**Kick-off: orbital TIG welding head for fixed pipe**

Pipe contractors are asking our dealers for a head that clamps to a fixed, level pipe and carries a TIG torch round the joint. Their welders now do these joints by hand, lying under the pipe for half of each weld. The pipe has no free end, so the head must go on from the side.

What it must do:
- Take pipe of 50 to 168 mm outside diameter, with no parts to swap between sizes.
- Grip with 1,000 N from each side, by hand, without tools, for no more than 150 N of hand force.
- Weld a full turn plus 5 degrees of overlap, either way, at up to 1.5 rev/min.
- Hold the arc length where the surface rises or falls by 5 mm, and weave up to 12 mm wide. Welders clamp by eye, so the torch needs at least 30 mm of powered travel along the pipe.
- Work beside elbows and valves: 20 mm is free beyond the joint, and 450 mm of straight pipe on the other side.
- Weigh 8 kg, since one person lifts it onto the pipe.

It connects to a separate power source and wire feeder: 200 A at 60 percent duty, 24 V for the drives, cooling water at 3.5 bar, argon at 0.5 bar and 1.0 mm wire. Welding current must not reach the head's frame or drives. Sites are dusty. Dealers do the repairs, so hoses and wearing parts must be renewable with ordinary tools.

We expect 200 a year. This is a premium product: reliability comes before cost, but we don't pay for what the welder can't use.

We are a machine shop that cuts parts from stock. The volume won't pay for moulds or dies, and a few skilled fitters do all the assembly.

The designer's answer:

**Getting round a pipe that has no end**

The pipe goes in from the side, so I need either a ring that opens or a ring with a gap. A hinged ring needs a joint that keeps tooth pitch and running faces true each time it shuts, and room to swing. A carriage on a strap needs a strap for every pipe size. I choose a C: a fixed housing and a turning ring, both with a throat 172 mm wide. That leaves 2 mm a side on the largest pipe.

The gap costs me continuous drive. The ring has a pitch of 256 teeth, module 1, and the throat takes out 86 degrees of them. Two pinions stand 95 degrees apart, so one is always in mesh. One drive gear of 48 teeth turns both through two idlers each, which keeps them in phase. The ring's ends are bevelled and ramped so that they find groove and rollers again.

Seven pairs of small ball bearings, 40 degrees apart, guide the ring, one of each pair inside its track and one outside its hub. The throat uncovers three pairs at most. Their studs are eccentric by 0.2 mm, so the fitter turns out the play. Lengthwise, the 5.9 mm flange runs in a 6.1 mm space between housing and cover.

The turning parts weigh about 3.1 kg. With their centre at most 100 mm off the axis they need 3.1 × 9.81 × 0.1 = 3.0 N m. Hoses pulling 5 N at 160 mm add 0.8 N m. The motor's gearhead gives 3 N m at 9.6 rpm. Through 256/48 that is 16 N m at 1.8 rpm before losses, and about 13 N m after them. The driver allows less, but I size the teeth for 13 N m. Tooth force is then 13/0.128 = 102 N, or about 53 MPa on a 5.5 mm wide pinion tooth (form factor 0.35). The ring is hard-anodised 7075, since bronze would weigh 0.6 kg more, and pinions, idlers and drive gear are case-hardened steel.

A motor set across the housing would need a bevel pair. The brief gives me 450 mm of straight pipe behind the joint, so the motor lies parallel to the pipe in a tube. Tube and socket end 360 mm behind the electrode.

**Gripping 50 to 168 mm**

Screw-driven jaws alone would mean winding the head on and off at every joint. I split the job: a screw with right and left threads sets the size, and a lever grips and releases. The screw moves two bronze modules 68 mm each, which covers the whole range and 3 mm a side inside the smallest pipe. At 1.5 mm pitch that is 45 turns from end to end. I accept this, because contractors weld many joints of one size in a row.

Each module carries a rocker with a bent stainless V jaw. The legs slope 25 degrees, so the pipe slides to the middle while friction stays below tan 25° = 0.47. Their faces are toothed by grooves along the pipe, 0.65 mm deep and 1.5 mm apart. Lever, link bar and idle arm form a parallelogram that presses both rocker tails down and locks 3 degrees past dead centre. A roller in each tail runs along under the bar, so the lever works at every size.

The forces are large. The jaw works 107 mm below its pivot and the tail 30 mm beside it, so 1,000 N at the jaw means 1,000 × 107/30 = 3,570 N at the tail. Bar and rollers are therefore case-hardened steel. Rockers, lever, arm, clamp frame and tie plate are 7075. Frame and tie plate, joined by four pillars, hold pivots and module studs at both ends, so neither hangs as a cantilever.

On a 50 mm pipe the four jaw legs press with 2,207 N in all. At a friction of 0.15 that holds 2,207 × 0.15 × 0.025 = 8.3 N m, against the 3.8 N m that the turning parts ask. If the torch catches on something, though, the 13 N m that the motor can give would turn the head on such a pipe. The orbit driver therefore cuts off at 6 N m at the ring, above the 3.8 N m it needs and below the 8.3 N m the grip holds. The ring's friction comes on top of the 3.8 N m, and motor current shows torque only roughly through the gearhead, so a cold, dusty head must prove that it neither stalls nor slips at this setting.

**Keeping the arc where it belongs**

Arc length and weave need two powered slides at right angles. Two purpose-made slides would mean two sets of parts, so I use one unit, in a housing 78 mm long with its lid, twice: one radial, one along the pipe. Each has 40 mm of stroke, a 6 × 1 ball screw, a 9 mm rail and a 10 W gearmotor. A plain screw would hold by itself, but its play would show at every reversal of the weave. The ball screw has a preloaded nut, and I let gearing and driver hold it.

The radial slide lifts about 0.85 kg plus 5 N of hose, or 13 N. The motor could give 0.06 × 34/44 × 2π/0.001 × 0.9 = 260 N, so I rate the slide at 60 N and let the driver cut off at 100 N.

Forty millimetres won't cover all the pipe sizes. The bridge under the slides therefore shifts 37 mm on keys under two hand-tightened toe clamps, and the torch 12 mm in its arm. The electrode then reaches from 8.5 to 97.5 mm from the axis. On the largest pipe, over a 3 mm arc, 10.5 mm of lift remains.

The electrode stands 116 mm in front of the face plate, ahead of the hose posts, which end at 108 mm. Nothing on the upright torch reaches more than 12 mm beyond it.

**Current, water and hoses**

A copper core with a drilled water loop sits in a phenolic laminate shell, and the torch arm is laminate too. A PTFE insulator telescopes into the shell's collar, which gives about 9 mm of creepage to the metal holder. A laminate coupling keeps stray current out of the orbit gearhead's bearings. Water and power hoses screw onto brazed nipples outside the potting, so a dealer can renew them. The gas hose lies between their tails, which leave it 6.6 mm. On its nipple it measures 5.7 mm, too much for a screw clip, and a ferrule would need a crimping tool. Two rings of 0.5 mm lock wire hold it instead, drawn into the nipple's grooves and twisted shut with pliers while the other two hoses are off.

A slip ring for water, gas and 200 A would be heavy and would leak in time. The hoses wind round four posts and a curved guide instead, and unwind on the way home.

**Making it**

With no moulds or dies, the shapes have to suit cutters. Housing, cover and face plate are 6061, cut to outline, pocketed to 2 mm skins and anodised. Gears are turned and hobbed. Jaws are laser cut, toothed with a 90 degree cutter and bent. Parts that must agree, such as housing with cover and ring with face plate, share two dowels, with the holes held within 0.04 mm. Motors, ball screws, rails, bearings, bushes, sensors and torch consumables are bought.

The fitter starts with studs, inner rollers and ring in the housing, then adds the tie plate. Gears go in phase and the cover closes them. Motor and clamp go on from behind, face plate and slides from the front. The radial slide's feet are tightened last, while the carriage is run from end to end, so that a second rail, in the middle of the bridge, rules. The torch goes onto the slides before they go on the head; hose clamp and discs finish it.

**What the brief gets**

- Pipe range without swapped parts: met, by throat, jaw travel and electrode reach. At 168 mm the margin is thin: the open jaws clear the pipe by only about 1 mm a side.
- Grip of 1,000 N for 150 N by hand: I estimate 125 N on the largest pipe. To be tested.
- Speed: met by calculation, 1.8 rev/min.
- Full turn and overlap: the drive allows 370 degrees each way. How the hoses wind is to be tested.
- Surface 5 mm up or down: the travel is met, with 10.5 mm of lift at the worst size. How closely the arc length is held is to be tested with the power source.
- Weave and travel: met, 40 mm against 30. A 12 mm weave leaves 28 mm for clamping by eye; if the buyer wants 30 beside the weave, the stroke must grow by 2 mm.
- Room beyond the joint: met with the torch upright, 12 mm plus 6 mm of weave, except in the last 2 mm of inward travel, where the posts stand up to 22 mm past the joint. A tilted torch needs more. Behind the joint: met, 370 mm at most, which leaves 80 of the 450 for the socket's plug and lead.
- Mass: missed. I estimate 8.4 kg against 8, and the clamp is 2.2 kg of it. The ring of hard-anodised 7075 saves about 0.6 kg against bronze; its strength has to be tested, and its wear on the pinions and between housing and cover. The clamp must lose another 0.4 kg. Which of its pieces can be thinner under the 3,570 N at the tails has to be worked out, and their strength tested. That makes 8.4 − 0.4 = 8.0 kg with nothing to spare, so the changed head must be weighed.
- 200 A at 60 percent, water and gas tightness, and insulation: to be tested. The bare jaws join the frame to the pipe, though, which carries the return current, so they must be insulated from the rockers, screws included.
- Dust: close gaps and grease guard the gears, but the ring's teeth cross the open throat. The slides' rail sides are open, with wipers only. To be tested.
- Dealer repair: met for hoses, power cable and consumables, which need only ordinary tools, but missed for the ring's guide bearings, which sit on glued studs. The studs must get a weaker glue that a screwdriver in their slot breaks loose; its hold must be tried first. The ball nuts, glued into their carriers, miss it too and need a joint that ordinary tools undo.
- 24 V drives and 1.0 mm wire: met, by the motors and the wire tip that I buy.
- Cost: not costed.
- Reliability: not shown. An endurance run must show how long hoses, ring and slides last.

Two more weak spots stay open. The head must sit handle up: on its side, 8.4 kg centred about 105 mm off the axis makes 8.7 N m, more than the 8.3 N m that smooth jaws hold on a 50 mm pipe. It could swing onto the welder, so the jaws have toothed faces: a friction of 0.3 would hold 2,207 × 0.3 × 0.025 = 16.6 N m. Grip and centring have to be tested, and teeth may mark the pipe. And with the power off, nothing brakes ring or radial slide: one may swing, the other sink. Their gearheads must be shown to hold 3.8 × 48/256 = 0.71 N m and 13 × 0.001/(2π) × 44/34 = 0.0027 N m unpowered, or brakes must be added.

The model below doesn't have the lighter clamp, the insulated jaws, the studs' weaker glue and the ball nuts' new joint yet. All hold up its release, because the brief asks for them. So do the tests of cut-off, toothed jaws and unpowered gearheads, for safety.

design.py (build123d, millimetres) builds the pieces and their assembly, and ends with product, the parts list, where each made piece names the folder of its shop programs. Its other words: bodies: what moves as one, the first standing still; joins: how the copies of a body hold; joints: a tree, each at 0 in the pose drawn; stops: copies that meet at the end of a range; loops: pins that close a linkage; couples: gears, screws, belts and cables; cables: drawn only; order: each copy with the way it comes from, and how far; show: about six seconds of the product at work; stands: false if it is held, hung or bolted down; mounted: what a wall, door or bench holds; along: threaded on before the wire is fixed; yearly: how many are made in a year; spec: the ratings, loads, sizes and flows of such a product; drives: what moves each axis; tools: tool points with their payload; tolerances: datums, sizes and fits that matter, by piece. Part 1 of 4:

FILE: design.py
"""Open-frame orbital TIG welding head with arc-length control and oscillation, for pipe of 50 to 168 mm."""

import functools
import math

from build123d import *


def polar(radius, angle, origin=(0, 0)):
    return (origin[0] + radius * math.cos(math.radians(angle)), origin[1] + radius * math.sin(math.radians(angle)))


def heading(a, b):
    return math.degrees(math.atan2(b[1] - a[1], b[0] - a[0]))


def both_sides(*points):
    """Each point on the right, then its mirror image on the left."""
    return [(side * x, y) for x, y in points for side in (1, -1)]


def grid(xs, ys):
    return [(x, y) for x in xs for y in ys]


def meshing(centre, teeth, turned, other_centre, other_teeth):
    """The angle at which a gear stands when it meshes with the given one; at 0 a tooth points along +x."""
    line = heading(centre, other_centre)
    return line + 180 - 180 / other_teeth + (line - turned) * teeth / other_teeth


# The head's frame: origin on the pipe axis in the front of the face plate, y toward the handle, z toward the torch.
AXIS_HEIGHT = 140
PITCH = {2: 0.4, 3: 0.5, 4: 0.7, 5: 0.8, 6: 1, 8: 1, 10: 1.5, 16: 1}  # M8 and M16 are fine threads
CLEARANCE = {2: 2.4, 3: 3.4, 4: 4.5, 5: 5.5, 6: 6.6}
COUNTERBORE = {2: 4.3, 3: 6.2, 4: 8, 5: 10}
PRESS = 0.025  # a ground shank is this much larger than its reamed hole
DOWEL_FIT = 0.02  # a dowel's hole is reamed this much under size where it is pressed, and over size where it slips
DOWEL_POSITION = 0.04  # the zone in which the axis of a dowel's hole lies, where two dowels join two pieces
RUN = 0.04  # a journal is this much smaller than its reamed hole
BEARING_FIT, BEARING_SLIP = 0.007, 0.01  # the ring of a ball bearing that turns is this tight (m5, N7), and the one that stands this loose (g5, H6)
BUSH_WALL, BUSH_FIT = 1, 0.02  # wrapped steel bushes lined with PTFE, ISO 3547, and how tight they sit
LEAD_IN = 0.3  # chamfer at the mouth of each fit
BEARINGS = {684: (4, 5.6, 9, 4), 686: (6, 8.2, 13, 5), 688: (8, 10.6, 16, 5), 695: (5, 7.6, 13, 4)}  # bore, inner ring, outside, width

# Horseshoe
OUTER_R, THROAT, TIP_R = 170, 172, 8
PLATE_T, PLATE_BORE_R = 6, 90
COVER_FRONT, JOINT_FACE, HOUSING_BACK = -6.5, -16, -29
HOUSING_TOP, HOUSING_TOP_W, FLANK_X, FLANK_ANGLE = 233.5, 140, 141.5, 30
BORE_R = 105
WALL, SKIN = 4, 2
JAW_RELIEF_R, JAW_RELIEF_DEPTH = 30, 2  # in the bore, behind each jaw
GROOVE_FLOOR, GROOVE_OUTER_R = -22.1, 130.5
COVER_SCREWS = both_sides((75.5, 201), polar(160, 20), polar(160, -12), polar(160, -45))
COVER_DOWELS = both_sides(polar(146, 4))
FLOOR_POCKETS = [
    [(4, 134), (36, 130), (75, 112), (76, 174), (92, 176), (84, 191), (52, 191), (52, 228), (32, 228), (32, 180), (47, 170), (47, 152), (4, 152)],
    [(97, 110), (136, 104), (97, 162)],
]
HANDLE_SCREW_X, HANDLE_SCREW_Z = 60, -22.5
HANDLE_FRONT, HANDLE_H = -8, 38.5
CAP_SCREWS = both_sides((24, 23.5))

# Ring gear and gear train
MODULE, BACKLASH = 1, 0.06
RING_TEETH, PINION_TEETH, IDLER_TEETH, DRIVE_TEETH = 256, 28, 58, 48
RING_HUB_R, RING_TRACK_R = 121.5, 115.5
RING_STEP, RING_FLANGE_FRONT, RING_BACK = -15.7, -16.1, -22
RING_BEVEL_ANGLE, RING_BEVEL = -46.1, 2.8
RAMP_ANGLE, RAMP_DEPTH = 2.5, 0.6  # lead-in for the rollers at both ends of track and hub
RING_SCREW_R = 114.5
RING_SCREWS = both_sides(*[polar(RING_SCREW_R, angle) for angle in (-25, 20, 65)])
RING_DOWELS = both_sides(polar(RING_SCREW_R, -3))
RING_POCKETS = [(-17.5, -10), (4, 12.5), (27.5, 57.5), (72.5, 107.5), (122.5, 152.5), (167.5, 176), (190, 197.5)]
GEAR_BACK, GEAR_W, GEAR_LIP_D = -21.8, 5.5, 11.5
IDLER_HOLES, IDLER_HOLE_D = [polar(17.5, 60 * k) for k in range(6)], 14
DRIVE_AT = (0, 201.5)
PINION_AT = polar(MODULE * (RING_TEETH + PINION_TEETH) / 2, 42.5)
LOWER_IDLER_AT = polar(MODULE * (PINION_TEETH + IDLER_TEETH) / 2, 114, PINION_AT)
IDLER_SPAN, DRIVE_SPAN = MODULE * IDLER_TEETH, MODULE * (IDLER_TEETH + DRIVE_TEETH) / 2
CHORD = math.dist(LOWER_IDLER_AT, DRIVE_AT)
IDLER_SAG = math.degrees(math.acos((IDLER_SPAN**2 + CHORD**2 - DRIVE_SPAN**2) / (2 * IDLER_SPAN * CHORD)))
UPPER_IDLER_AT = polar(IDLER_SPAN, heading(LOWER_IDLER_AT, DRIVE_AT) + IDLER_SAG, LOWER_IDLER_AT)
PINION_TURN = meshing((0, 0), RING_TEETH, 0, PINION_AT, PINION_TEETH)
LOWER_IDLER_TURN = meshing(PINION_AT, PINION_TEETH, PINION_TURN, LOWER_IDLER_AT, IDLER_TEETH)
UPPER_IDLER_TURN = meshing(LOWER_IDLER_AT, IDLER_TEETH, LOWER_IDLER_TURN, UPPER_IDLER_AT, IDLER_TEETH)
GEAR_STUDS = both_sides(PINION_AT, LOWER_IDLER_AT, UPPER_IDLER_AT)
GEAR_TURNS = [angle for turn in (PINION_TURN, LOWER_IDLER_TURN, UPPER_IDLER_TURN) for angle in (turn, 180 - turn)]
STUD_COLLAR = 0.8
E_CLIP_GROOVE = (STUD_COLLAR + BEARINGS[686][3] + 0.1, STUD_COLLAR + BEARINGS[686][3] + 0.9)  # for DIN 6799, size 5
STUD_FOOT, GEAR_STUD_TOP = HOUSING_BACK - GROOVE_FLOOR + 0.2, E_CLIP_GROOVE[1] + 1.3
# At each station one roller runs inside the ring's track and one outside its hub; the throat never uncovers more than three stations
STATIONS = [-30 + 40 * k for k in range(7)]
INNER_ROLLERS = [polar(RING_TRACK_R - BEARINGS[684][2] / 2, angle) for angle in STATIONS]
OUTER_ROLLERS = [polar(RING_HUB_R + BEARINGS[684][2] / 2, angle) for angle in STATIONS]
ROLLER_ROOM_D, ROLLER_ROOM_FLOOR, HUB_GAP = 10, -10.9, 0.5
ECCENTRIC, ROLLER_FOOT, ROLLER_SHANK_D, DRIVER_SLOT = 0.2, -4.2, 4 - 0.03, (0.8, 1)
SENSOR_AT = (0, 166)

# Orbit motor behind the housing
MOUNT_SCREWS = [polar(24.5, 45 + 90 * k) for k in range(4)]
MOTOR_SCREWS = [polar(13, 90 * k) for k in range(4)]
MOUNT_SPIGOT_D, MOUNT_FLANGE_T, MOUNT_L = 38, 5, 29
MOTOR_FACE = HOUSING_BACK - MOUNT_L
MOTOR_L = 112
TUBE_D, TUBE_BORE, TUBE_FRONT, TUBE_L, TUBE_TAP = 45, 41, -42, 185, 7
TUBE_SCREWS = [(angle, z) for z in (-13, -TUBE_L + 5) for angle in (45, 225)]
LEAD_SLOT_W, LEAD_SLOT_L = 5, 38
SOCKET_BACK, INNER_PLUGS, INNER_PLUG_D, INNER_PLUG_L, INNER_PLUG_IN = 9, [(4, 0), (-4, 0)], 6, 12, 4
COUPLING_FRONT, COUPLING_L, COUPLING_BORE, COUPLING_BORE_L, TANG_T = -31, 21, 8.2, 10.5, 4
DRIVE_PIN_Z, DRIVE_PIN_L = -46, 14

# Clamp
PIPE_MIN, PIPE_MAX, PIPE_SET = 50, 168, 130
OVERTRAVEL = 3  # each jaw can be set this much inside the smallest pipe; play and spring take half of it at full grip
JAW_V, JAW_T, JAW_W, JAW_BEND_R, JAW_CORNER_R, JAW_UPPER, JAW_LOWER = 25, 8, 57, 20, 4, 47, 41
JAW_SCREWS = (36, -14)  # along the legs, from the apex
JAW_GROOVES, JAW_GROOVE_DEPTH = [10.5 + 1.5 * k for k in range(20)], 0.65  # along both legs; the narrow lands between them grip the pipe
JAW_OFFSET = 11  # the apex lies outboard of the rocker's pivot
SCREW_Y, SCREW_Z, CLAMP_THREAD = 113, -62, 10
ROCKER_Y, ROCKER_BACK, ROCKER_T, ROCKER_STUD_D, ROCKER_HUB_R, STUD_FLATS, TAIL = 107, -52, 12, 12, 9, 9, (30, 20)
TAIL_ROLLER_D, TAIL_FORK_FLOOR, TAIL_FORK_SLOPE = 12, 8.3, 14
FORK_W, FORK_FLOOR, BAR_T = 6.2, 4, 6  # cranks, link bar and rockers press in one plane
FRAME_FRONT, FRAME_WEB_T, FRAME_FLOOR, CHANNEL_DEPTH = -52.5, 8, 5, 17
CHANNEL, FRAME_SIDES, GUIDE_PLAY = (-13, 11), (-21, 16), 0.06  # from the clamp screw
FRAME_T = CHANNEL_DEPTH + FRAME_FLOOR
TIE_T, TIE_EDGE, TIE_RIB_W = 5, 87.5, 18
MODULE_IN, MODULE_OUT, MODULE_END_PLAY = 7, 19, 0.25  # the play lies between the channel's floor and the tie plate
CRANK, CRANK_OPEN, PAST_CENTRE, CRANK_BOSS_R = 12, 59, 3, 8.5
LEVER_SHUT = CRANK_OPEN + PAST_CENTRE
LINK_RISE = 28  # from the tail rollers to the crank pins
PIVOT_X, PIVOT_Y, PIVOT_D, PIN_D = 60, ROCKER_Y + TAIL[1] + LINK_RISE + CRANK, 8, 6
PIVOTS = both_sides((PIVOT_X, PIVOT_Y))
WAVE_GAP = 0.8  # DIN 137 form A, 0.5 thick and 1.7 high when free, is pressed into this and keeps the open lever up; it is drawn flat
PILLAR_D, PILLAR_SPIGOT_D, PILLAR_SINK, STOP_PIN_D, STOP_ARM = 12, 9, 1, 8, 25
SHUT_STOP = polar(CRANK_BOSS_R + PILLAR_D / 2, 180 + LEVER_SHUT, polar(STOP_ARM, 90 + LEVER_SHUT, PIVOTS[1]))  # the lever shuts on a pillar
OPEN_STOP = (CRANK_BOSS_R + STOP_PIN_D / 2 - PIVOT_X, PIVOT_Y + STOP_ARM)
PILLARS = both_sides((-SHUT_STOP[0], SHUT_STOP[1]), (120, 92))
MIDDLE_T, MIDDLE_SCREWS = 7.9, [(0, -8.5), (0, 7.5)]
KNOB_X = -143


def module_x(pipe):
    """Where a rocker's pivot stands when its jaw grips that pipe."""
    return pipe / 2 / math.cos(math.radians(JAW_V)) - JAW_OFFSET


MODULE_X, MODULE_TRAVEL = module_x(PIPE_SET), (module_x(PIPE_MIN) - OVERTRAVEL, module_x(PIPE_MAX))
CHANNEL_END = MODULE_TRAVEL[1] + MODULE_OUT
SCREW_NECK_X, SCREW_COLLAR_X = (MIDDLE_T + 0.1) / 2, MODULE_TRAVEL[0] - MODULE_IN
CRANK_PIN = polar(CRANK, 270 - CRANK_OPEN)
LINK_AT = (CRANK_PIN[0], PIVOT_Y + CRANK_PIN[1] - LINK_RISE)
TAIL_ANGLE = math.degrees(math.asin((LINK_AT[1] - ROCKER_Y) / math.hypot(*TAIL)))
JAW_SWING = TAIL_ANGLE - heading((0, 0), TAIL)
TAIL_X = MODULE_X + polar(math.hypot(*TAIL), TAIL_ANGLE)[0]

# Posts and hose guides on the face plate
HOSE_POST_ANGLE = 20
POSTS = both_sides(polar(162.5, HOSE_POST_ANGLE), (107, -102))
POST_D, POST_H, NUT_H = 8, 94, 3
DISC_D, DISC_T, DISC_OFFSET, DISC_HOLE_D, DISC_TURNS = 32, 2, 9, 6.2, (40, 145, -30, -92)
GUIDE_R, GUIDE_WALL, GUIDE_LIP_R, GUIDE_H, GUIDE_LIP_T, GUIDE_HALF_ANGLE = 160, 8, 178, 60, 6, 13.5
GUIDE_SCREWS = both_sides(polar(GUIDE_R + GUIDE_WALL / 2, 81))
HOSE_BLOCK_H, HOSE_BLOCK_REACH, HOSE_GAP, HOSE_PLATE_T, HOSE_PLATE_W, HOSE_PLATE_R = 67, 20, 4, 7.5, 38, 3
HOSE_D, PLUG_D = 15, 10
HOSE_SEATS = [(50, 16, 1), (33.5, PLUG_D, 0.2), (22.5, PLUG_D, 0.2), (12, PLUG_D, 0.2)]  # height in the block, diameter, and how much each half is shallow to grip
HOSE_SCREWS, HOSE_SET_SCREW = (4.2, 62.5), 41

# Radial preset
BRIDGE_T, BRIDGE_LEFT, BRIDGE_RIGHT = 5, -98, 112
PRESET_DOWN, PRESET_UP = 31, 6
SLOT_PINS, SLOT_PIN_D = [(-87, 94), (101, 63)], 4
KEYS, KEY_W, KEY_L, KEY_T, KEY_SCREWS = both_sides((63, 100)), 8, 60, 2.5, (-25, 25)
TOE_CLAMPS, TOE_CLAMP_H, TOE_PIN = [(BRIDGE_RIGHT + 9, 94), (BRIDGE_LEFT - 9, 94)], 10, (-3, 17)
TOE_PINS = [(x + side * TOE_PIN[0], y - TOE_PIN[1]) for side, (x, y) in zip((1, -1), TOE_CLAMPS)]
RAIL_W, RAIL_H, BLOCK_W, BLOCK_H = 9, 6.5, 20, 10  # MGN9
CENTRE_RAIL_Y, CENTRE_RAIL_L, CENTRE_RAIL_HOLES, CENTRE_RAIL_SINK, CENTRE_BLOCK_Y = 82, 71.5, (7, 27, 47, 67), 0.5, 123.5
CENTRE_BLOCK_HOLES = grid((-7.5, 7.5), (-5, 5))  # MGN9C
CLIP_SPAN, CLIP_ENDS, CLIP_H, LEAD_D = (-18.5, 22), (-21, 14), 6, 4.5
CLIP_SCREWS = [(-14.5, -16), (17, 2)]

# Slide unit, used for AVC and for oscillation: x from the carriage side to the fins, z along the travel
SLIDE_H, SLIDE_W, SLIDE_L, LID_T, STRIP_W = 51, 35, 75, 3, 14
STROKE, NUT_D, NUT_L, NUT_POCKET, CARRIER_W, CARRIER_L = 40, 10, 13.5, (2.5, 60), 13, 14.5  # the carrier meets the pocket's ends 0.8 beyond the stroke
RAIL_SEAT, RAIL_LEDGE, RAIL_Y, RAIL_FOOT, RAIL_HOLES = 9.5, 0.8, -2.6, -7, (-2, 18, 38, 58)
RAIL_SCREWS = RAIL_HOLES[1:]
BLOCK_TOP, BLOCK_L, BLOCK_START = RAIL_SEAT - BLOCK_H, 39.9, 14
BLOCK_HOLES = grid((RAIL_Y - 7.5, RAIL_Y + 7.5), (-8, 8))  # MGN9H
NUT_START = (sum(NUT_POCKET) - STROKE) / 2
NUT_HOLE_Y, NUT_HOLE_Z = 10.5, (-4, 4)
CARRIER_HOLES = [(NUT_HOLE_Y, z + NUT_START - BLOCK_START) for z in NUT_HOLE_Z]
LEAD_SCREW_AT, LEAD_SCREW_D, LEAD_PITCH, SLIDE_MOTOR_AT = (19, 7), 6, 1, (37, -0.5)
FOOT_BEARING_Z, LEAD_SCREW_FOOT, SCREW_END_D = -2.5, -4.3, 7.6  # the foot bearing stands out of the housing, and pilots it on its plate
FLOAT, NUT_WAY_D, NUT_WAY_DEPTH = 0.2, 11, 7  # the upper bearing has end play, and the ball nut goes in through its seat
LEAD_SCREW_GROOVE = (FOOT_BEARING_Z - 0.65, FOOT_BEARING_Z)  # for DIN 6799, size 3.2
SLIDE_MOTOR_FACE, SLIDE_MOTOR_L, GEAR_ROOM_FLOOR, HUB_SCREW_Z, LID_SIDE_SCREW_X = 60, 50, 64, 71, 32
HOME_PROBE_AT, HOME_PROBE_D, HOME_PROBE_SPAN = (28.3, 10.8), 3, (4, 16)
SLIDE_MODULE, SLIDE_BACKLASH, SCREW_GEAR_TEETH, MOTOR_GEAR_TEETH = 0.5, 0.04, 34, 44
SLIDE_GEAR_BACK, SLIDE_GEAR_W, SLIDE_GEAR_L, SLIDE_HUB_R = 64.5, 3.5, 9.5, 5
SLIDE_MOTOR_SCREWS = [(SLIDE_MOTOR_AT[0], SLIDE_MOTOR_AT[1] + y) for y in (-6, 6)]
SLIDE_FOOT_HOLES = [(15, -6), (46, -12.5), (46, 12.5), (33, 12.5)]
STRIP_SCREWS = grid((3.5, 10.5), (-15.25, 15.25))
FIN_GROOVES, FIN_GROOVE_W, FIN_DEPTH, FIN_START = (19, 26, 33, 40, 47), 2, 2.5, 28
LEAD_BEND_R, LEAD_HEADINGS = 14, (280, 230)  # each motor's lead leaves by the bore's mouth, and bends into an open channel in the plate under it
LEAD_Z = SLIDE_MOTOR_FACE - SLIDE_MOTOR_L - LEAD_BEND_R
LEAD_LEVELS = [polar(LEAD_BEND_R, angle, SLIDE_MOTOR_AT) for angle in LEAD_HEADINGS]
LEAD_TURN = polar(LEAD_BEND_R, LEAD_HEADINGS[1] - 90, LEAD_LEVELS[1])  # in the carriage plate it turns once more, about this point
LEAD_RUN = polar(LEAD_BEND_R, 270, LEAD_TURN)
AVC_AT, AVC_DOWN = (80, 71, 11.5), 26
OSC_AT, OSC_BACK = (-34, 116, 19), 30
CLIP_GROOVE_Y = OSC_AT[1] - LEAD_RUN[1] - CENTRE_BLOCK_Y
NUT_Z, BLOCK_Z = ([start + out for out in (AVC_DOWN, OSC_BACK)] for start in (NUT_START, BLOCK_START))
END_PLATE_T, FOOT_T, FOOT_L, FOOT_SCREWS = 10, 4, 8, (-6, 6.5)
AVC_FOOT_SCREWS = grid([AVC_AT[0] + y for y in FOOT_SCREWS], (AVC_AT[1] - END_PLATE_T - 4.5, AVC_AT[1] + SLIDE_L + LID_T + 4.5))
CARRIAGE_Z = BRIDGE_T - CENTRE_RAIL_SINK + BLOCK_H
CARRIAGE_T, KEEL_T, TONGUE_T = OSC_AT[2] - CARRIAGE_Z, 5, 3.5

# Torch, in the head's axes about the point where the electrode passes the holder's shelf
TORCH_AT = (0, 99.5, 116)
TORCH_W, SHELL_H, SHELL_LEFT, SHELL_RIGHT, OUTLET_L = 23, 16.5, -17.5, 19, 13
CORE_Y, CORE_H, CORE_W, CORE_LEFT, CORE_RIGHT, WATER_Z = 7.65, 11.5, 19, -10, 15, 6.5
SHELF_T, SHELF_END, HOLDER_T = 4.5, 27, 5
SHELL_SCREWS, BRACKET_SCREWS = grid((-13.75,), (-6.5, 6.5)), grid((21.5,), (-6.5, 6.5))
TILT_PIVOT, TILT, TORCH_HEIGHT = (-7, -6.5), 15, (-1, 11)  # y and z of the screw about which the torch tilts, and its travel in the arm's slot
FLANGE_BACK, COLLAR_D, COLLAR_BORE, SLEEVE_SPIGOT, SLEEVE_SPIGOT_L = -21, 18, 13.1, (22, 13), 4
ARM_PAD_T, ARM_PLATE_T = 5, 7
ELECTRODE_D, ELECTRODE_TIP = 2.4, -33
SWIVEL_AT, SWIVEL_T, SWIVEL_RANGE, LEDGE_T = (42.5, -15), 9, 6, 5
GUIDE_CLAMP_SCREWS, GUIDE_SLOT_W = [(31.5, -16.3), (35.8, -20.3)], 3.2
# The wire's tip is set back and up, so that the electrode touches the largest pipe first
WIRE_TIP, WIRE_ANGLE, TIP_L, GUIDE_TUBE_D, GUIDE_TUBE_L, TUBE_SCREW_X = (13, -32.5), 11, 17, 6, 40, 34
LEDGE_EDGE, TUBE_SEAM = -22.8, (22, 22.6)


# ---- Features that many pieces share

def front(z):
    return Plane.XY.offset(z)


def back(z):
    """A plane that looks along -z; its y runs against the piece's."""
    return Plane((0, 0, z), x_dir=(1, 0, 0), z_dir=(0, 0, -1))


def flipped(points):
    return [(x, -y) for x, y in points]


def bores(plane, points, diameter, depth):
    with Locations(plane), Locations(*points):
        Cylinder(diameter / 2, depth, align=(Align.CENTER, Align.CENTER, Align.MAX), mode=Mode.SUBTRACT)


def seats(plane, points, diameter, depth):
    """Reamed or bored fits, with their lead-in."""
    bores(plane, points, diameter, depth)
    with Locations(plane), Locations(*points):
        Cone(diameter / 2, diameter / 2 + LEAD_IN, LEAD_IN, align=(Align.CENTER, Align.CENTER, Align.MAX), mode=Mode.SUBTRACT)


def bearing_seats(plane, points, number, turns=False):
    """turns: the seat turns against the load, and so holds its ring tight."""
    _, _, outside, width = BEARINGS[number]
    seats(plane, points, outside - BEARING_FIT if turns else outside + BEARING_SLIP, width)


def taps(plane, points, size, depth):
    """Blind threads, drilled two pitches deeper."""
    bores(plane, points, size, depth)
    bores(plane, points, round(size - PITCH[size], 1), depth + 2 * PITCH[size])


def counterbores(plane, points, size, sunk, through):
    bores(plane, points, CLEARANCE[size], through)
    bores(plane, points, COUNTERBORE[size], sunk)


def countersinks(plane, points, size, through):
    with Locations(plane), Locations(*points):
        CounterSinkHole(CLEARANCE[size] / 2, 1.12 * size, through, 90)


def box(xs, ys, zs, mode=Mode.ADD):
    with Locations((sum(xs) / 2, sum(ys) / 2, sum(zs) / 2)):
        Box(abs(xs[1] - xs[0]), abs(ys[1] - ys[0]), abs(zs[1] - zs[0]), mode=mode)


def pad(xs, ys, radius=0, mode=Mode.ADD):
    with Locations((sum(xs) / 2, sum(ys) / 2)):
        if radius:
            RectangleRounded(xs[1] - xs[0], ys[1] - ys[0], radius, mode=mode)
        else:
            Rectangle(xs[1] - xs[0], ys[1] - ys[0], mode=mode)


def discs(points, diameter, mode=Mode.ADD):
    with Locations(*points):
        Circle(diameter / 2, mode=mode)


def outline(*corners, mode=Mode.ADD):
    """A polygon of corners (x, y) or (x, y, radius), counter-clockwise."""
    face = Face(Wire.make_polygon([corner[:2] for corner in corners]))
    for x, y, radius in (corner for corner in corners if len(corner) == 3):
        face = face.fillet_2d(radius, [face.vertices().sort_by_distance((x, y, 0))[0]])
    add(face, mode=mode)


def arc_slot(radius, start, end, width, centre=(0, 0)):
    add(Face(Wire(Edge.make_three_point_arc(*[polar(radius, angle, centre) for angle in (start, (start + end) / 2, end)])).offset_2d(width / 2)))


def sector(inner_r, outer_r, start, end, radius):
    """Part of a ring, with rounded corners."""
    def arc(r, first, last):
        return Edge.make_three_point_arc(*[polar(r, angle) for angle in (first, (first + last) / 2, last)])

    face = Face(Wire([Edge.make_line(polar(inner_r, start), polar(outer_r, start)), arc(outer_r, start, end),
                      Edge.make_line(polar(outer_r, end), polar(inner_r, end)), arc(inner_r, end, start)]))
    add(face.fillet_2d(radius, face.vertices()))


def symmetric(*corners):
    """The right half's corners, from the bottom up, and their mirror images."""
    return [*corners, *[(-x, *rest) for x, *rest in reversed(corners)]]


def round_corners(sketch, points, radius):
    fillet([sketch.vertices().sort_by_distance((*point, 0))[0] for point in points], radius)


def half_section(*points):
    """The (radius, z) profile of a turned piece."""
    with BuildSketch(Plane.XZ) as section:
        Polygon(*points, align=None)
    return section.sketch


def clip_groove(diameter, span):
    revolve(half_section((diameter / 2, span[0]), (diameter, span[0]), (diameter, span[1]), (diameter / 2, span[1])), mode=Mode.SUBTRACT)


def gear_outline(module, teeth, backlash):
    """Involute teeth of 20 degrees with full round roots; one points along +x."""
    pitch_r = module * teeth / 2
    base_r = pitch_r * math.cos(math.radians(20))

    def involute(radius):
        pressure = math.acos(min(base_r / radius, 1))
        return math.tan(pressure) - pressure

    def flank(radius, tooth, side):
        half = (math.pi * module / 2 - backlash) / (2 * pitch_r) + involute(pitch_r) - involute(radius)
        return polar(radius, 360 * tooth / teeth + side * math.degrees(half))

    radii, edges = (pitch_r - module, pitch_r, pitch_r + module), []
    for tooth in range(teeth):
        rising, falling = [flank(r, tooth, -1) for r in radii], [flank(r, tooth, 1) for r in reversed(radii)]
        root = polar(pitch_r - 1.25 * module, 360 * (tooth + 0.5) / teeth)
        edges += [Edge.make_three_point_arc(*rising), Edge.make_line(rising[2], falling[0]), Edge.make_three_point_arc(*falling),
                  Edge.make_three_point_arc(falling[2], root, flank(radii[0], tooth + 1, -1))]
    return Face(Wire(edges))


def stud_holes(rollers):
    """Each roller's stud stands beside it, in the middle of its adjustment."""
    return [polar(ECCENTRIC, angle + 90, centre) for angle, centre in zip(STATIONS, rollers)]


def cut_throat(half_width=THROAT / 2):
    pad((-half_width, half_width), (-2 * OUTER_R, 0), mode=Mode.SUBTRACT)


def horn_tips(radius=OUTER_R, half_width=THROAT / 2):
    return both_sides((half_width, -math.sqrt(radius**2 - half_width**2)))


# ---- Gear housing

@functools.cache
def body_outline(bore_r):
    """Housing and cover: a horseshoe under a tapered head."""
    knee = HOUSING_TOP - (FLANK_X - HOUSING_TOP_W / 2) / math.tan(math.radians(FLANK_ANGLE))
    with BuildSketch() as shape:
        Circle(OUTER_R)
        outline(*symmetric((FLANK_X, 0), (FLANK_X, knee, 12), (HOUSING_TOP_W / 2, HOUSING_TOP, 2)))
        round_corners(shape, both_sides((FLANK_X, math.sqrt(OUTER_R**2 - FLANK_X**2))), 12)
        Circle(bore_r, mode=Mode.SUBTRACT)
        cut_throat()
        round_corners(shape, horn_tips(), TIP_R)
    return shape.sketch


@functools.cache
def horn_pockets():
    """Three pockets in each horn, in housing and cover alike."""
    inner_r, outer_r = GROOVE_OUTER_R + WALL - 1, OUTER_R - WALL + 1
    with BuildSketch() as pockets:
        for start, end in ((-42.5, -14.5), (-9.5, 2), (6, 17.5)):
            sector(inner_r, outer_r, start, end, 6.5)
            sector(inner_r, outer_r, 180 - end, 180 - start, 6.5)
    return pockets.sketch


def inside_flank(y):
    return HOUSING_TOP_W / 2 - WALL / math.cos(math.radians(FLANK_ANGLE)) + (HOUSING_TOP - y) * math.tan(math.radians(FLANK_ANGLE))


@functools.cache
def gear_room_outline():
    """The room of the gear train, with bosses for the cover's and the handle's screws."""
    inner_r, top, bottom, boss = GROOVE_OUTER_R + WALL - 1, HOUSING_TOP - WALL, 64, 13
    screw_x, screw_y = COVER_SCREWS[0]
    with BuildSketch() as room:
        outline(*symmetric((FLANK_X + 9, bottom, 6.5), (FLANK_X - WALL - 1, 95, 12), (inside_flank(112), 112, 12), (inside_flank(screw_y - 9), screw_y - 9, 6.5),
                           (screw_x - 8, screw_y - 9, 6.5), (screw_x - 8, top - boss, 6.5), (HANDLE_SCREW_X - 7, top - boss, 3), (HANDLE_SCREW_X - 7, top, 6.5)))
        Circle(inner_r, mode=Mode.SUBTRACT)
        round_corners(room, both_sides((math.sqrt(inner_r**2 - bottom**2), bottom)), 6.5)
    return room.sketch


@functools.cache
def make_housing():
    depth = JOINT_FACE - HOUSING_BACK
    with BuildPart() as housing:
        with BuildSketch(front(HOUSING_BACK)):
            add(body_outline(BORE_R))
            discs(both_sides((BORE_R + JAW_RELIEF_DEPTH - JAW_RELIEF_R, 0)), 2 * JAW_RELIEF_R, Mode.SUBTRACT)
        extrude(amount=depth)
        with BuildSketch(front(GROOVE_FLOOR)):
            Circle(GROOVE_OUTER_R)
            Circle(RING_TRACK_R - 0.3, mode=Mode.SUBTRACT)
            add(gear_room_outline())
            discs(both_sides(PINION_AT), MODULE * PINION_TEETH + 5)
            discs(both_sides(LOWER_IDLER_AT), MODULE * IDLER_TEETH + 3.5)
            discs(INNER_ROLLERS, ROLLER_ROOM_D)
        extrude(amount=depth, mode=Mode.SUBTRACT)
        # The floor stays thick only round studs, pillars, sensor and motor
        with BuildSketch(front(HOUSING_BACK + SKIN)):
            add(horn_pockets())
            for corners in FLOOR_POCKETS:
                outline(*[(x, y, 6.5) for x, y in corners])
                outline(*[(-x, y, 6.5) for x, y in reversed(corners)])
        extrude(amount=depth, mode=Mode.SUBTRACT)
        bores(front(JOINT_FACE), COVER_SCREWS, 5, depth)
        seats(front(JOINT_FACE), COVER_DOWELS, 4 - DOWEL_FIT, depth)
        seats(front(GROOVE_FLOOR), stud_holes(INNER_ROLLERS), 4, depth)
        seats(front(GROOVE_FLOOR), GEAR_STUDS, 6, depth)
        bores(front(JOINT_FACE), [SENSOR_AT], 5, depth)
        bores(front(JOINT_FACE), [(DRIVE_AT[0] + x, DRIVE_AT[1] + y) for x, y in MOUNT_SCREWS], 4, depth)
        bearing_seats(front(GROOVE_FLOOR), [DRIVE_AT], 688)
        bores(front(GROOVE_FLOOR), [DRIVE_AT], 13, depth)
        countersinks(front(GROOVE_FLOOR), PILLARS, 5, depth)
        seats(back(HOUSING_BACK), flipped(PILLARS), PILLAR_SPIGOT_D, PILLAR_SINK)
        seats(back(HOUSING_BACK), flipped([DRIVE_AT]), MOUNT_SPIGOT_D, 1)
        taps(Plane.ZX.offset(HOUSING_TOP), [(HANDLE_SCREW_Z, x) for x in (-HANDLE_SCREW_X, HANDLE_SCREW_X)], 5, 10)
    return housing.part


@functools.cache
def make_cover():
    thick = COVER_FRONT - JOINT_FACE
    with BuildPart() as cover:
        with BuildSketch(front(JOINT_FACE)):
            add(body_outline(RING_HUB_R + HUB_GAP))
        extrude(amount=thick)
        with BuildSketch(front(JOINT_FACE)) as pockets:
            add(horn_pockets())
            add(gear_room_outline())
            outline(*symmetric((14, DRIVE_AT[1] - 18, 14), (31, DRIVE_AT[1] + 16, 6), (31, HOUSING_TOP)), mode=Mode.SUBTRACT)
            round_corners(pockets, both_sides((31, HOUSING_TOP - WALL)), 6)
        extrude(amount=thick - SKIN, mode=Mode.SUBTRACT)
        bores(back(JOINT_FACE), flipped(OUTER_ROLLERS), ROLLER_ROOM_D, ROLLER_ROOM_FLOOR - JOINT_FACE)
        seats(back(ROLLER_ROOM_FLOOR), flipped(stud_holes(OUTER_ROLLERS)), 4, thick)
        counterbores(front(COVER_FRONT), COVER_SCREWS, 5, 5.4, thick)
        seats(back(JOINT_FACE), flipped(COVER_DOWELS), 4 + DOWEL_FIT, thick)
        bores(front(COVER_FRONT), [SENSOR_AT], 5.5, thick)
        seats(front(COVER_FRONT), [DRIVE_AT], 22, thick)
        bores(front(COVER_FRONT), [(DRIVE_AT[0] + x, DRIVE_AT[1] + y) for x, y in CAP_SCREWS], 4, thick)
    return cover.part


@functools.cache
def make_bearing_cap():
    with BuildPart() as cap:
        with BuildSketch():
            pad((-28, 28), (-28, 28), 2)
        extrude(amount=3)
        with BuildSketch(front(3)):
            Circle(18)
        extrude(amount=1.5)
        with BuildSketch():
            Circle((22 - RUN) / 2)  # spigot
        extrude(amount=-6.5)
        seats(back(-6.5), [(0, 0)], BEARINGS[688][2] + BEARING_SLIP, BEARINGS[688][3] + 0.1)  # with the drive gear's end play
        bores(back(-6.5), [(0, 0)], 13, BEARINGS[688][3] + 1)
        bores(front(3), CAP_SCREWS, CLEARANCE[4], 3)
    return cap.part


@functools.cache
def make_handle():
    thick = HANDLE_FRONT - HOUSING_BACK
    with BuildPart() as handle:
        with BuildSketch():
            outline(*symmetric((69, 0), (69, 18, 3), (53.5, HANDLE_H, 4)))
            outline(*symmetric((51.5, -1), (48, HANDLE_H - 5.5, 4)), mode=Mode.SUBTRACT)
        extrude(amount=thick)
        screws = [(HANDLE_SCREW_Z - HOUSING_BACK, x) for x in (-HANDLE_SCREW_X, HANDLE_SCREW_X)]
        counterbores(Plane.ZX.offset(HANDLE_H), screws, 5, HANDLE_H - 12, HANDLE_H)
    return handle.part


# ---- Gear train

def ramp(radius, inward):
    """Where the lead-in leaves a running face at the ring's right end, and where it comes out in the throat."""
    corner = -math.degrees(math.acos(THROAT / 2 / radius))
    return polar(radius, corner + RAMP_ANGLE), polar(radius + inward * 1.4 * RAMP_DEPTH, corner - 0.4 * RAMP_ANGLE)


RUNNING_FACES = [(RING_HUB_R, -1, RING_FLANGE_FRONT, -PLATE_T), (RING_TRACK_R, 1, RING_BACK, RING_STEP)]  # radius, way into the metal, from, to


@functools.cache
def make_ring_gear():
    tip_r = MODULE * (RING_TEETH / 2 + 1)
    last_gap = -33.5 * 360 / RING_TEETH
    with BuildPart() as ring:
        with BuildSketch(front(RING_BACK)):
            add(gear_outline(MODULE, RING_TEETH, BACKLASH))
            Circle(RING_TRACK_R, mode=Mode.SUBTRACT)
        extrude(amount=RING_FLANGE_FRONT - RING_BACK)
        revolve(half_section((RING_TRACK_R, RING_FLANGE_FRONT), (RING_HUB_R, RING_FLANGE_FRONT), (RING_HUB_R, -PLATE_T), (BORE_R, -PLATE_T),
                             (BORE_R, RING_STEP), (RING_TRACK_R, RING_STEP)))
        # The throat ends in a tooth gap, so that no part tooth meets a pinion
        with BuildSketch():
            outline(*symmetric((THROAT / 2, -2 * tip_r), polar(tip_r + 4, last_gap), polar(THROAT / 2 / math.cos(math.radians(last_gap)), last_gap), (THROAT / 2, 0)))
        extrude(amount=RING_BACK, mode=Mode.SUBTRACT)
        # Each end is bevelled on both faces, so that it finds the groove again beyond the throat
        for angle, onward in ((RING_BEVEL_ANGLE, -1), (180 - RING_BEVEL_ANGLE, 1)):
            with BuildSketch(Plane((*polar(RING_HUB_R + 1, angle), 0), x_dir=(*polar(1, angle + 90), 0), z_dir=(*polar(1, angle), 0))):
                for z, inward in ((RING_BACK, 1), (RING_FLANGE_FRONT, -1)):
                    Polygon((0, z), (onward * RING_BEVEL, z), (onward * RING_BEVEL, z + inward * RING_BEVEL), align=None)
            extrude(amount=10, mode=Mode.SUBTRACT)
        for radius, inward, low, high in RUNNING_FACES:
            start, end = ramp(radius, inward)
            corners = [start, end, *[polar(radius - 2 * inward, heading((0, 0), point)) for point in (end, start)]]
            with BuildSketch(front(low)):
                outline(*corners[::-inward])
                mirror(about=Plane.YZ)
            extrude(amount=high - low, dir=(0, 0, 1), mode=Mode.SUBTRACT)
        with BuildSketch(front(-PLATE_T)):
            for start, end in RING_POCKETS:
                arc_slot((BORE_R + RING_HUB_R) / 2, start, end, 11)
        extrude(amount=-6.5, mode=Mode.SUBTRACT)
        taps(front(-PLATE_T), RING_SCREWS, 5, 6.3)
        seats(front(-PLATE_T), RING_DOWELS, 5 + DOWEL_FIT, 6.5)
    return ring.part


@functools.cache
def make_pinion():
    with BuildPart() as pinion:
        extrude(gear_outline(MODULE, PINION_TEETH, BACKLASH), amount=GEAR_W, dir=(0, 0, 1))
        bearing_seats(front(GEAR_W), [(0, 0)], 686, turns=True)
        bores(front(GEAR_W), [(0, 0)], GEAR_LIP_D, GEAR_W)
    return pinion.part


@functools.cache
def make_idler():
    with BuildPart() as idler:
        extrude(gear_outline(MODULE, IDLER_TEETH, BACKLASH), amount=GEAR_W, dir=(0, 0, 1))
        bearing_seats(front(GEAR_W), [(0, 0)], 686, turns=True)
        bores(front(GEAR_W), [(0, 0)], GEAR_LIP_D, GEAR_W)
        bores(front(GEAR_W), IDLER_HOLES, IDLER_HOLE_D, GEAR_W)
    return idler.part


DRIVE_FRONT_SHOULDER, DRIVE_BACK_SHOULDER = COVER_FRONT - 6.5 - GEAR_BACK, GROOVE_FLOOR - GEAR_BACK
DRIVE_JOURNAL = BEARINGS[688][0] + 0.009  # 8 m5
DRIVE_TANG = (COUPLING_FRONT + 1 - GEAR_BACK, COUPLING_FRONT - 8 - GEAR_BACK)


@functools.cache
def make_drive_gear():
    journal, shoulder = DRIVE_JOURNAL / 2, BEARINGS[688][1] / 2
    nose, tail = DRIVE_FRONT_SHOULDER + BEARINGS[688][3], DRIVE_TANG[1]
    with BuildPart() as gear:
        extrude(gear_outline(MODULE, DRIVE_TEETH, BACKLASH), amount=GEAR_W, dir=(0, 0, 1))
        revolve(half_section((0, tail), (journal - 0.4, tail), (journal, tail + 0.4), (journal, DRIVE_BACK_SHOULDER), (shoulder, DRIVE_BACK_SHOULDER),
                             (shoulder, 0), (shoulder + 0.8, GEAR_W), (shoulder, GEAR_W + 0.8), (shoulder, DRIVE_FRONT_SHOULDER),
                             (journal, DRIVE_FRONT_SHOULDER), (journal, nose - 0.4), (journal - 0.4, nose), (0, nose)))
        for side in (1, -1):
            box((-5, 5), (side * (TANG_T - 0.1) / 2, side * 5), DRIVE_TANG, Mode.SUBTRACT)
    return gear.part


@functools.cache
def make_gear_stud():
    """Pressed into the groove's floor; its collar bears on the inner ring alone."""
    bore, ring, _, _ = BEARINGS[686]
    shank, journal, top = (bore + PRESS) / 2, (bore - BEARING_SLIP) / 2, GEAR_STUD_TOP
    with BuildPart() as stud:
        revolve(half_section((0, STUD_FOOT), (shank - 0.4, STUD_FOOT), (shank, STUD_FOOT + 0.4), (shank, 0), (ring / 2, 0), (ring / 2, STUD_COLLAR),
                             (journal, STUD_COLLAR), (journal, top - 0.3), (journal - 0.3, top), (0, top)))
        clip_groove(5, E_CLIP_GROOVE)
    return stud.part


@functools.cache
def make_roller_stud():
    """About its shank. It is turned by the slot until its roller lies on the ring without play, and retaining compound then sets it."""
    bore, ring, _, width = BEARINGS[684]
    shank, collar, (slot_w, slot_depth) = ROLLER_SHANK_D / 2, ring / 2 - ECCENTRIC, DRIVER_SLOT
    with BuildPart() as stud:
        revolve(half_section((0, ROLLER_FOOT), (shank - 0.3, ROLLER_FOOT), (shank, ROLLER_FOOT + 0.3), (shank, 0), (collar, 0), (collar, STUD_COLLAR), (0, STUD_COLLAR)))
        with BuildSketch(front(STUD_COLLAR)):
            discs([(-ECCENTRIC, 0)], bore + BEARING_FIT)
        extrude(amount=width)
        chamfer(stud.edges().sort_by(Axis.Z)[-1], LEAD_IN)
        box((-bore, bore), (-slot_w / 2, slot_w / 2), (ROLLER_FOOT, ROLLER_FOOT + slot_depth), Mode.SUBTRACT)
    return stud.part


# ---- Orbit motor

def radial(angle, radius, z):
    """A plane on a cylinder about z that looks outward."""
    return Plane((*polar(radius, angle), z), x_dir=(0, 0, 1), z_dir=(*polar(1, angle), 0))


@functools.cache
def make_motor_mount():
    spigot, body = (MOUNT_SPIGOT_D - RUN) / 2, (TUBE_BORE - 0.2) / 2
    with BuildPart() as mount:
        revolve(half_section((16.5, 0.9), (spigot - 0.3, 0.9), (spigot, 0.6), (spigot, 0), (29, 0), (29, -MOUNT_FLANGE_T), (body, -MOUNT_FLANGE_T),
                             (body, 0.5 - MOUNT_L), (body - 0.5, -MOUNT_L), (10.5, -MOUNT_L), (10.5, 6 - MOUNT_L), (16.5, 6 - MOUNT_L)))
        bores(front(0), MOUNT_SCREWS, CLEARANCE[4], MOUNT_FLANGE_T)
        bores(front(6 - MOUNT_L), MOTOR_SCREWS, CLEARANCE[3], 6)
        for angle, z in TUBE_SCREWS[:2]:
            taps(radial(angle, TUBE_BORE / 2, TUBE_FRONT + z - HOUSING_BACK), [(0, 0)], 3, TUBE_TAP)
    return mount.part


@functools.cache
def make_motor_tube():
    with BuildPart() as tube:
        with BuildSketch():
            Circle(TUBE_D / 2)
            Circle(TUBE_BORE / 2, mode=Mode.SUBTRACT)
        extrude(amount=-TUBE_L)
        for angle, z in TUBE_SCREWS:
            bores(radial(angle, TUBE_D / 2, z), [(0, 0)], CLEARANCE[3], 4)
        with BuildSketch(radial(270, TUBE_D / 2, 0)):
            SlotOverall(2 * LEAD_SLOT_L, LEAD_SLOT_W)  # open at the front, so that the tube goes on over the sensor's lead
        extrude(amount=-4, mode=Mode.SUBTRACT)
    return tube.part


@functools.cache
def make_tube_cap():
    spigot = (TUBE_BORE - 0.2) / 2
    with BuildPart() as cap:
        revolve(half_section((8, -3), (TUBE_D / 2 - 1, -3), (TUBE_D / 2, -2), (TUBE_D / 2, 0), (spigot, 0), (spigot, 8.5), (spigot - 0.5, 9), (8, 9)))
        for angle, z in TUBE_SCREWS[2:]:
            taps(radial(angle, TUBE_BORE / 2, z + TUBE_L), [(0, 0)], 3, TUBE_TAP)
    return cap.part


@functools.cache
def make_coupling():
    """Keeps stray current out of the gearhead's bearings: one slot takes the drive gear's tang, the other the motor's cross pin, and a web parts them."""
    with BuildPart() as coupling:
        Cylinder(10, COUPLING_L, align=(Align.CENTER, Align.CENTER, Align.MAX))
        with BuildSketch():
            SlotOverall(13, TANG_T)
        extrude(amount=-8.5, mode=Mode.SUBTRACT)
        bores(back(-COUPLING_L), [(0, 0)], COUPLING_BORE, COUPLING_BORE_L)
        with BuildSketch(front(-COUPLING_L)):
            SlotOverall(DRIVE_PIN_L + 2.2, 3.1, rotation=90)
        extrude(amount=8, mode=Mode.SUBTRACT)
    return coupling.part


# ---- Clamp

@functools.cache
def make_clamp_frame():
    """About the middle of the clamp screw, in its front face."""
    def local(points):
        return [(x, y - SCREW_Y) for x, y in points]

    (upper_x, upper_y), (lower_x, lower_y) = local(PILLARS[::2])
    (stop_x, stop_y), (low, high), top, end = local([OPEN_STOP])[0], FRAME_SIDES, PIVOT_Y - SCREW_Y + 9, CHANNEL_END + 4
    side = [(lower_x - 14, low, 6.5), (lower_x - 7, lower_y - 9, 6), (lower_x + 9, lower_y - 9, 8), (lower_x + 9, lower_y + 7, 8), (end, -8, 6.5), (end, high, 4),
            (72, high, 6.5), (72, upper_y - 9, 6.5), (upper_x + 9, upper_y - 9, 8), (upper_x + 9, top, 8)]
    with BuildPart() as frame:
        with BuildSketch():
            outline(*side, (PIVOT_X - 10, top, 9), (PIVOT_X - 13, high, 6.5), (13 - PIVOT_X, high, 6.5), (stop_x + 8, stop_y + 8, 7), (stop_x - 8, stop_y + 8, 7),
                    (stop_x - 14, top, 6.5), *[(-x, y, radius) for x, y, radius in reversed(side)])
        extrude(amount=-FRAME_WEB_T)
        with BuildSketch():
            pad((-end, end), FRAME_SIDES, 4)
        extrude(amount=-FRAME_T)
        with BuildSketch():
            pad((-CHANNEL_END, CHANNEL_END), CHANNEL, 3.2)
        extrude(amount=-CHANNEL_DEPTH, mode=Mode.SUBTRACT)
        with BuildSketch():
            pad((-2 * lower_x, 0), (-4.1, 4.1))
        extrude(amount=SCREW_Z - FRAME_FRONT - 4.1, mode=Mode.SUBTRACT)
        bores(front(0), local(PILLARS), CLEARANCE[5], FRAME_WEB_T)
        seats(front(0), local(PILLARS), PILLAR_D, PILLAR_SINK)
        seats(front(0), local(PIVOTS), PIVOT_D, FRAME_WEB_T)
        seats(front(0), local([OPEN_STOP]), STOP_PIN_D - DOWEL_FIT, FRAME_WEB_T)
        bores(front(0), MIDDLE_SCREWS, CLEARANCE[3], FRAME_T)
    return frame.part


ROCKER_FRONT, TIE_BACK = ROCKER_BACK + ROCKER_T, HOUSING_BACK - TIE_T
TIE_RIB_FACE, TIE_SLOT = ROCKER_FRONT + 0.1, (MODULE_TRAVEL[0] - 7.5, MODULE_TRAVEL[1] + 7.5)


@functools.cache
def make_tie_plate():
    """Lies on the housing's back and closes the clamp's frame into a box: it bears the front ends of the pivot studs and of the modules' studs,
    and keeps cranks, rockers and modules in. Grit falls out between it and the frame."""
    (upper_x, upper_y), (lower_x, lower_y), top = *PILLARS[::2], ROCKER_Y + TIE_RIB_W / 2 + 3
    with BuildPart() as plate:
        with BuildSketch(front(TIE_BACK)):
            outline(*symmetric((lower_x - 14, TIE_EDGE, 8), (lower_x - 6, lower_y - 8, 6), (lower_x + 8, lower_y - 8, 7), (lower_x + 8, lower_y + 7, 7),
                               (upper_x + 8, top - 6, 8), (upper_x + 8, PIVOT_Y + 9, 8), (PIVOT_X - 6, PIVOT_Y + 9, 9), (5, top + 1, 6)))
            window = [(14, top, 3.2), (upper_x - 3, top, 6), (upper_x - 3, upper_y - 9, 6), (PIVOT_X - 9, upper_y - 9, 6)]
            outline(*window, mode=Mode.SUBTRACT)
            outline(*[(-x, y, radius) for x, y, radius in reversed(window)], mode=Mode.SUBTRACT)
        extrude(amount=TIE_T)
        with BuildSketch(front(TIE_BACK)):
            pad((-TIE_SLOT[1] - 3, TIE_SLOT[1] + 3), (ROCKER_Y - TIE_RIB_W / 2, ROCKER_Y + TIE_RIB_W / 2), 5)
        extrude(amount=TIE_RIB_FACE - TIE_BACK)
        with BuildSketch(front(TIE_BACK)):
            discs(PIVOTS, 16)
        extrude(amount=ROCKER_FRONT + WAVE_GAP - TIE_BACK)
        with BuildSketch(front(HOUSING_BACK)):
            for side in (1, -1):
                pad(sorted(side * x for x in TIE_SLOT), (ROCKER_Y - STUD_FLATS / 2, ROCKER_Y + STUD_FLATS / 2), 3.2)
        extrude(amount=TIE_RIB_FACE - HOUSING_BACK, mode=Mode.SUBTRACT)
        seats(back(ROCKER_FRONT + WAVE_GAP), flipped(PIVOTS), PIVOT_D, ROCKER_T)
        seats(back(TIE_BACK), flipped(PILLARS), PILLAR_SPIGOT_D, TIE_T)
    return plate.part


PILLAR_SHOULDER = TIE_BACK - FRAME_FRONT + PILLAR_SINK


@functools.cache
def make_pillar():
    """Its shoulder clamps the tie plate to the housing, and its spigot dowels the two."""
    radius, spigot, length = (PILLAR_D - RUN) / 2, (PILLAR_SPIGOT_D - RUN) / 2, PILLAR_SHOULDER + TIE_T + PILLAR_SINK - 0.2
    with BuildPart() as pillar:
        revolve(half_section((2.5, 0), (radius - 0.3, 0), (radius, 0.3), (radius, PILLAR_SHOULDER), (spigot, PILLAR_SHOULDER), (spigot, length - 0.3),
                             (spigot - 0.3, length), (2.5, length)))
    return pillar.part


@functools.cache
def make_middle_plate():
    """A fork between the clamp screw's collars, standing on the channel's floor; its leg is the post between the clamp's two windows."""
    floor = FRAME_FRONT - CHANNEL_DEPTH
    low, high, edge, rib = CHANNEL[0] + 0.1, CHANNEL[1] - 0.1, TIE_EDGE - SCREW_Y, ROCKER_Y - TIE_RIB_W / 2 - SCREW_Y - 0.5
    with BuildPart() as plate:
        with BuildSketch(Plane.YZ.offset(-MIDDLE_T / 2)):
            outline((low, 0), (high, 0), (high, CHANNEL_DEPTH), (-2, CHANNEL_DEPTH, 3.2), (rib, TIE_RIB_FACE - floor - 0.5, 3.2), (rib, TIE_BACK - floor - 0.2),
                    (edge, TIE_BACK - floor - 0.2), (edge, CHANNEL_DEPTH + 1.6), (low, CHANNEL_DEPTH + 1.6, 1.6))
            SlotCenterToCenter(2 * (SCREW_Z - floor), 8.1, rotation=90, mode=Mode.SUBTRACT)
        extrude(amount=MIDDLE_T)
        taps(back(0), flipped(MIDDLE_SCREWS), 3, 6)
    return plate.part


CLAMP_THREAD_START, CLAMP_THREAD_END = SCREW_COLLAR_X + 3, CHANNEL_END - 3

KNOB_SCREW_Z, KNOB_L = 13, 18


@functools.cache
def make_clamp_screw():
    """Along z from its middle: right-hand thread above, left-hand thread and the knob's shank below."""
    shank, thread, end = (8 - RUN) / 2, CLAMP_THREAD / 2, KNOB_X + 3
    half = [(shank, SCREW_NECK_X), (6.5, SCREW_NECK_X), (6.5, SCREW_COLLAR_X), (shank, SCREW_COLLAR_X), (shank, CLAMP_THREAD_START), (thread, CLAMP_THREAD_START),
            (thread, CLAMP_THREAD_END - 1), (shank, CLAMP_THREAD_END)]
    with BuildPart() as screw:
        revolve(half_section((0, end), (shank - 0.4, end), (shank, end + 0.4), *[(r, -z) for r, z in reversed(half)], *half, (0, CLAMP_THREAD_END)))
        box((3.3, 5), (-5, 5), (KNOB_X + KNOB_SCREW_Z - 4, KNOB_X + KNOB_SCREW_Z + 4), Mode.SUBTRACT)
    return screw.part


@functools.cache
def make_clamp_knob():
    with BuildPart() as knob:
        revolve(half_section((12, 0), (15.5, 0), (16, 0.5), (16, 8.5), (15.5, 9), (9, 9), (9, KNOB_L - 0.5), (8.5, KNOB_L), (4, KNOB_L), (4, 3), (11, 3)))
        bores(radial(0, 9, KNOB_SCREW_Z), [(0, 0)], 4, 7)
    return knob.part


@functools.cache
def make_jaw_module(side):
    """On the clamp screw's axis, level with the rocker's stud; side is 1 on the right and -1 on the left. The stud's flats run in the tie plate."""
    sole, face = FRAME_FRONT - CHANNEL_DEPTH - SCREW_Z + MODULE_END_PLAY / 2, ROCKER_BACK - SCREW_Z - 0.05
    shoulder = TIE_RIB_FACE - SCREW_Z - MODULE_END_PLAY / 2
    low, high, stud_y, flat = CHANNEL[0] + GUIDE_PLAY / 2, CHANNEL[1] - GUIDE_PLAY / 2, ROCKER_Y - SCREW_Y, (STUD_FLATS - GUIDE_PLAY) / 2
    with BuildPart() as module:
        with BuildSketch(front(sole)):
            outline(*[(-side * MODULE_IN, low), (side * MODULE_OUT, low, 3.5), (side * MODULE_OUT, high, 3.5), (-side * MODULE_IN, high)][::side])
        extrude(amount=face - sole)
        with BuildSketch(front(face)):
            discs([(0, stud_y)], ROCKER_STUD_D - RUN)
        extrude(amount=shoulder - face)
        with BuildSketch(front(shoulder)):
            discs([(0, stud_y)], ROCKER_STUD_D - RUN)
            pad((-ROCKER_STUD_D, ROCKER_STUD_D), (stud_y - flat, stud_y + flat), mode=Mode.INTERSECT)
        extrude(amount=6)
        bores(Plane.YZ.offset(MODULE_OUT), [(0, 0)], CLAMP_THREAD, 2 * MODULE_OUT)
    return module.part


def make_right_module():
    return make_jaw_module(1)


def make_left_module():
    return make_jaw_module(-1)


def on_jaw(along, behind):
    """A point so far along a leg from the jaw's apex (upper leg +) and so far behind its gripping face."""
    side = 1 if along > 0 else -1
    return polar(behind, side * JAW_V, polar(abs(along), side * (90 + JAW_V)))


def jaw_screw_plane(along, behind, apex=(0, 0), z=0):
    x, y = on_jaw(along, behind)
    return Plane((apex[0] + x, apex[1] + y, z), x_dir=(0, 0, 1), z_dir=(*polar(1, math.copysign(JAW_V, along)), 0))


def apex_behind(depth):
    return depth / math.cos(math.radians(JAW_V))


@functools.cache
def make_jaw():
    """About the apex of its V."""
    with BuildPart() as jaw:
        with BuildSketch():
            outline(on_jaw(-JAW_LOWER, 0), on_jaw(-JAW_LOWER, JAW_T), (apex_behind(JAW_T), 0, JAW_BEND_R + JAW_T), on_jaw(JAW_UPPER, JAW_T),
                    on_jaw(JAW_UPPER, 0), (0, 0, JAW_BEND_R))
        extrude(amount=JAW_W / 2, both=True)
        for along in (JAW_UPPER, -JAW_LOWER):
            corner = Vector(*on_jaw(along, JAW_T / 2))
            fillet([edge for edge in jaw.edges() if abs(edge.length - JAW_T) < 0.01 and math.dist(tuple(edge.center())[:2], tuple(corner)[:2]) < 0.1], JAW_CORNER_R)
        for along in JAW_SCREWS:
            bores(jaw_screw_plane(along, JAW_T), [(0, 0)], 5, JAW_T)
        half = JAW_GROOVE_DEPTH + 0.05
        with BuildSketch(front(-JAW_W / 2 - 1)):
            for side in (1, -1):
                for along in JAW_GROOVES:
                    corners = [on_jaw(side * (along + step), behind) for step, behind in ((-half, -0.05), (half, -0.05), (0, JAW_GROOVE_DEPTH))]
                    outline(*corners[::-side])
        extrude(amount=JAW_W + 2, mode=Mode.SUBTRACT)
    return jaw.part


JAW_APEX, ROCKER_BAND = (JAW_OFFSET, -ROCKER_Y), 18


@functools.cache
def make_rocker(forked=True):
    """About its pivot, with the jaw closed. Its forked tail carries a roller, and the link bar passes through the fork."""
    def at(along, behind, *radius):
        x, y = on_jaw(along, JAW_T + behind)
        return (JAW_APEX[0] + x, JAW_APEX[1] + y, *radius)

    hub, (tail_x, tail_y), boss = ROCKER_HUB_R, TAIL, 7
    with BuildPart() as rocker:
        with BuildSketch():
            outline(at(-22, 0), at(-22, ROCKER_BAND, 3), (JAW_APEX[0] + apex_behind(JAW_T + ROCKER_BAND), JAW_APEX[1], 12), at(JAW_UPPER, ROCKER_BAND, 16),
                    (20, -24, 20), (tail_x + boss, 4, 20), (tail_x + boss, tail_y + boss, boss), (tail_x - 4, tail_y + boss, boss), (8, hub, 8), (-hub, hub, hub),
                    (-hub, -6, 10), at(JAW_UPPER, 0), (JAW_APEX[0] + apex_behind(JAW_T), JAW_APEX[1], JAW_BEND_R + JAW_T - 4))
        extrude(amount=ROCKER_T / 2, both=True)
        for side in (front(ROCKER_T / 2), back(-ROCKER_T / 2)):  # turned over, it serves on the left
            seats(side, [(0, 0)], ROCKER_STUD_D, ROCKER_T)
        seats(front(ROCKER_T / 2), [TAIL], PIN_D, ROCKER_T)
        for along in JAW_SCREWS:
            bores(jaw_screw_plane(along, JAW_T + ROCKER_BAND, JAW_APEX), [(0, 0)], CLEARANCE[5], ROCKER_BAND)
        if forked:
            with Locations(Rot(0, 0, -TAIL_FORK_SLOPE)):
                box((-2 * tail_x, 2 * tail_x), (TAIL_FORK_FLOOR, 2 * tail_x), (-FORK_W / 2, FORK_W / 2), Mode.SUBTRACT)
    return rocker.part


LINK_SLOTS = [(1, 42.5, 100, 124), (-1, 28, 79.5, 114.5)]  # side, the roller's innermost place, start of the drop, end of beam and finger
SLOT_PLAY, SLOT_DROP, SLOT_DROP_L, FINGER_W, EAR_R = 0.2, 3.6, 20, 4, 6.5
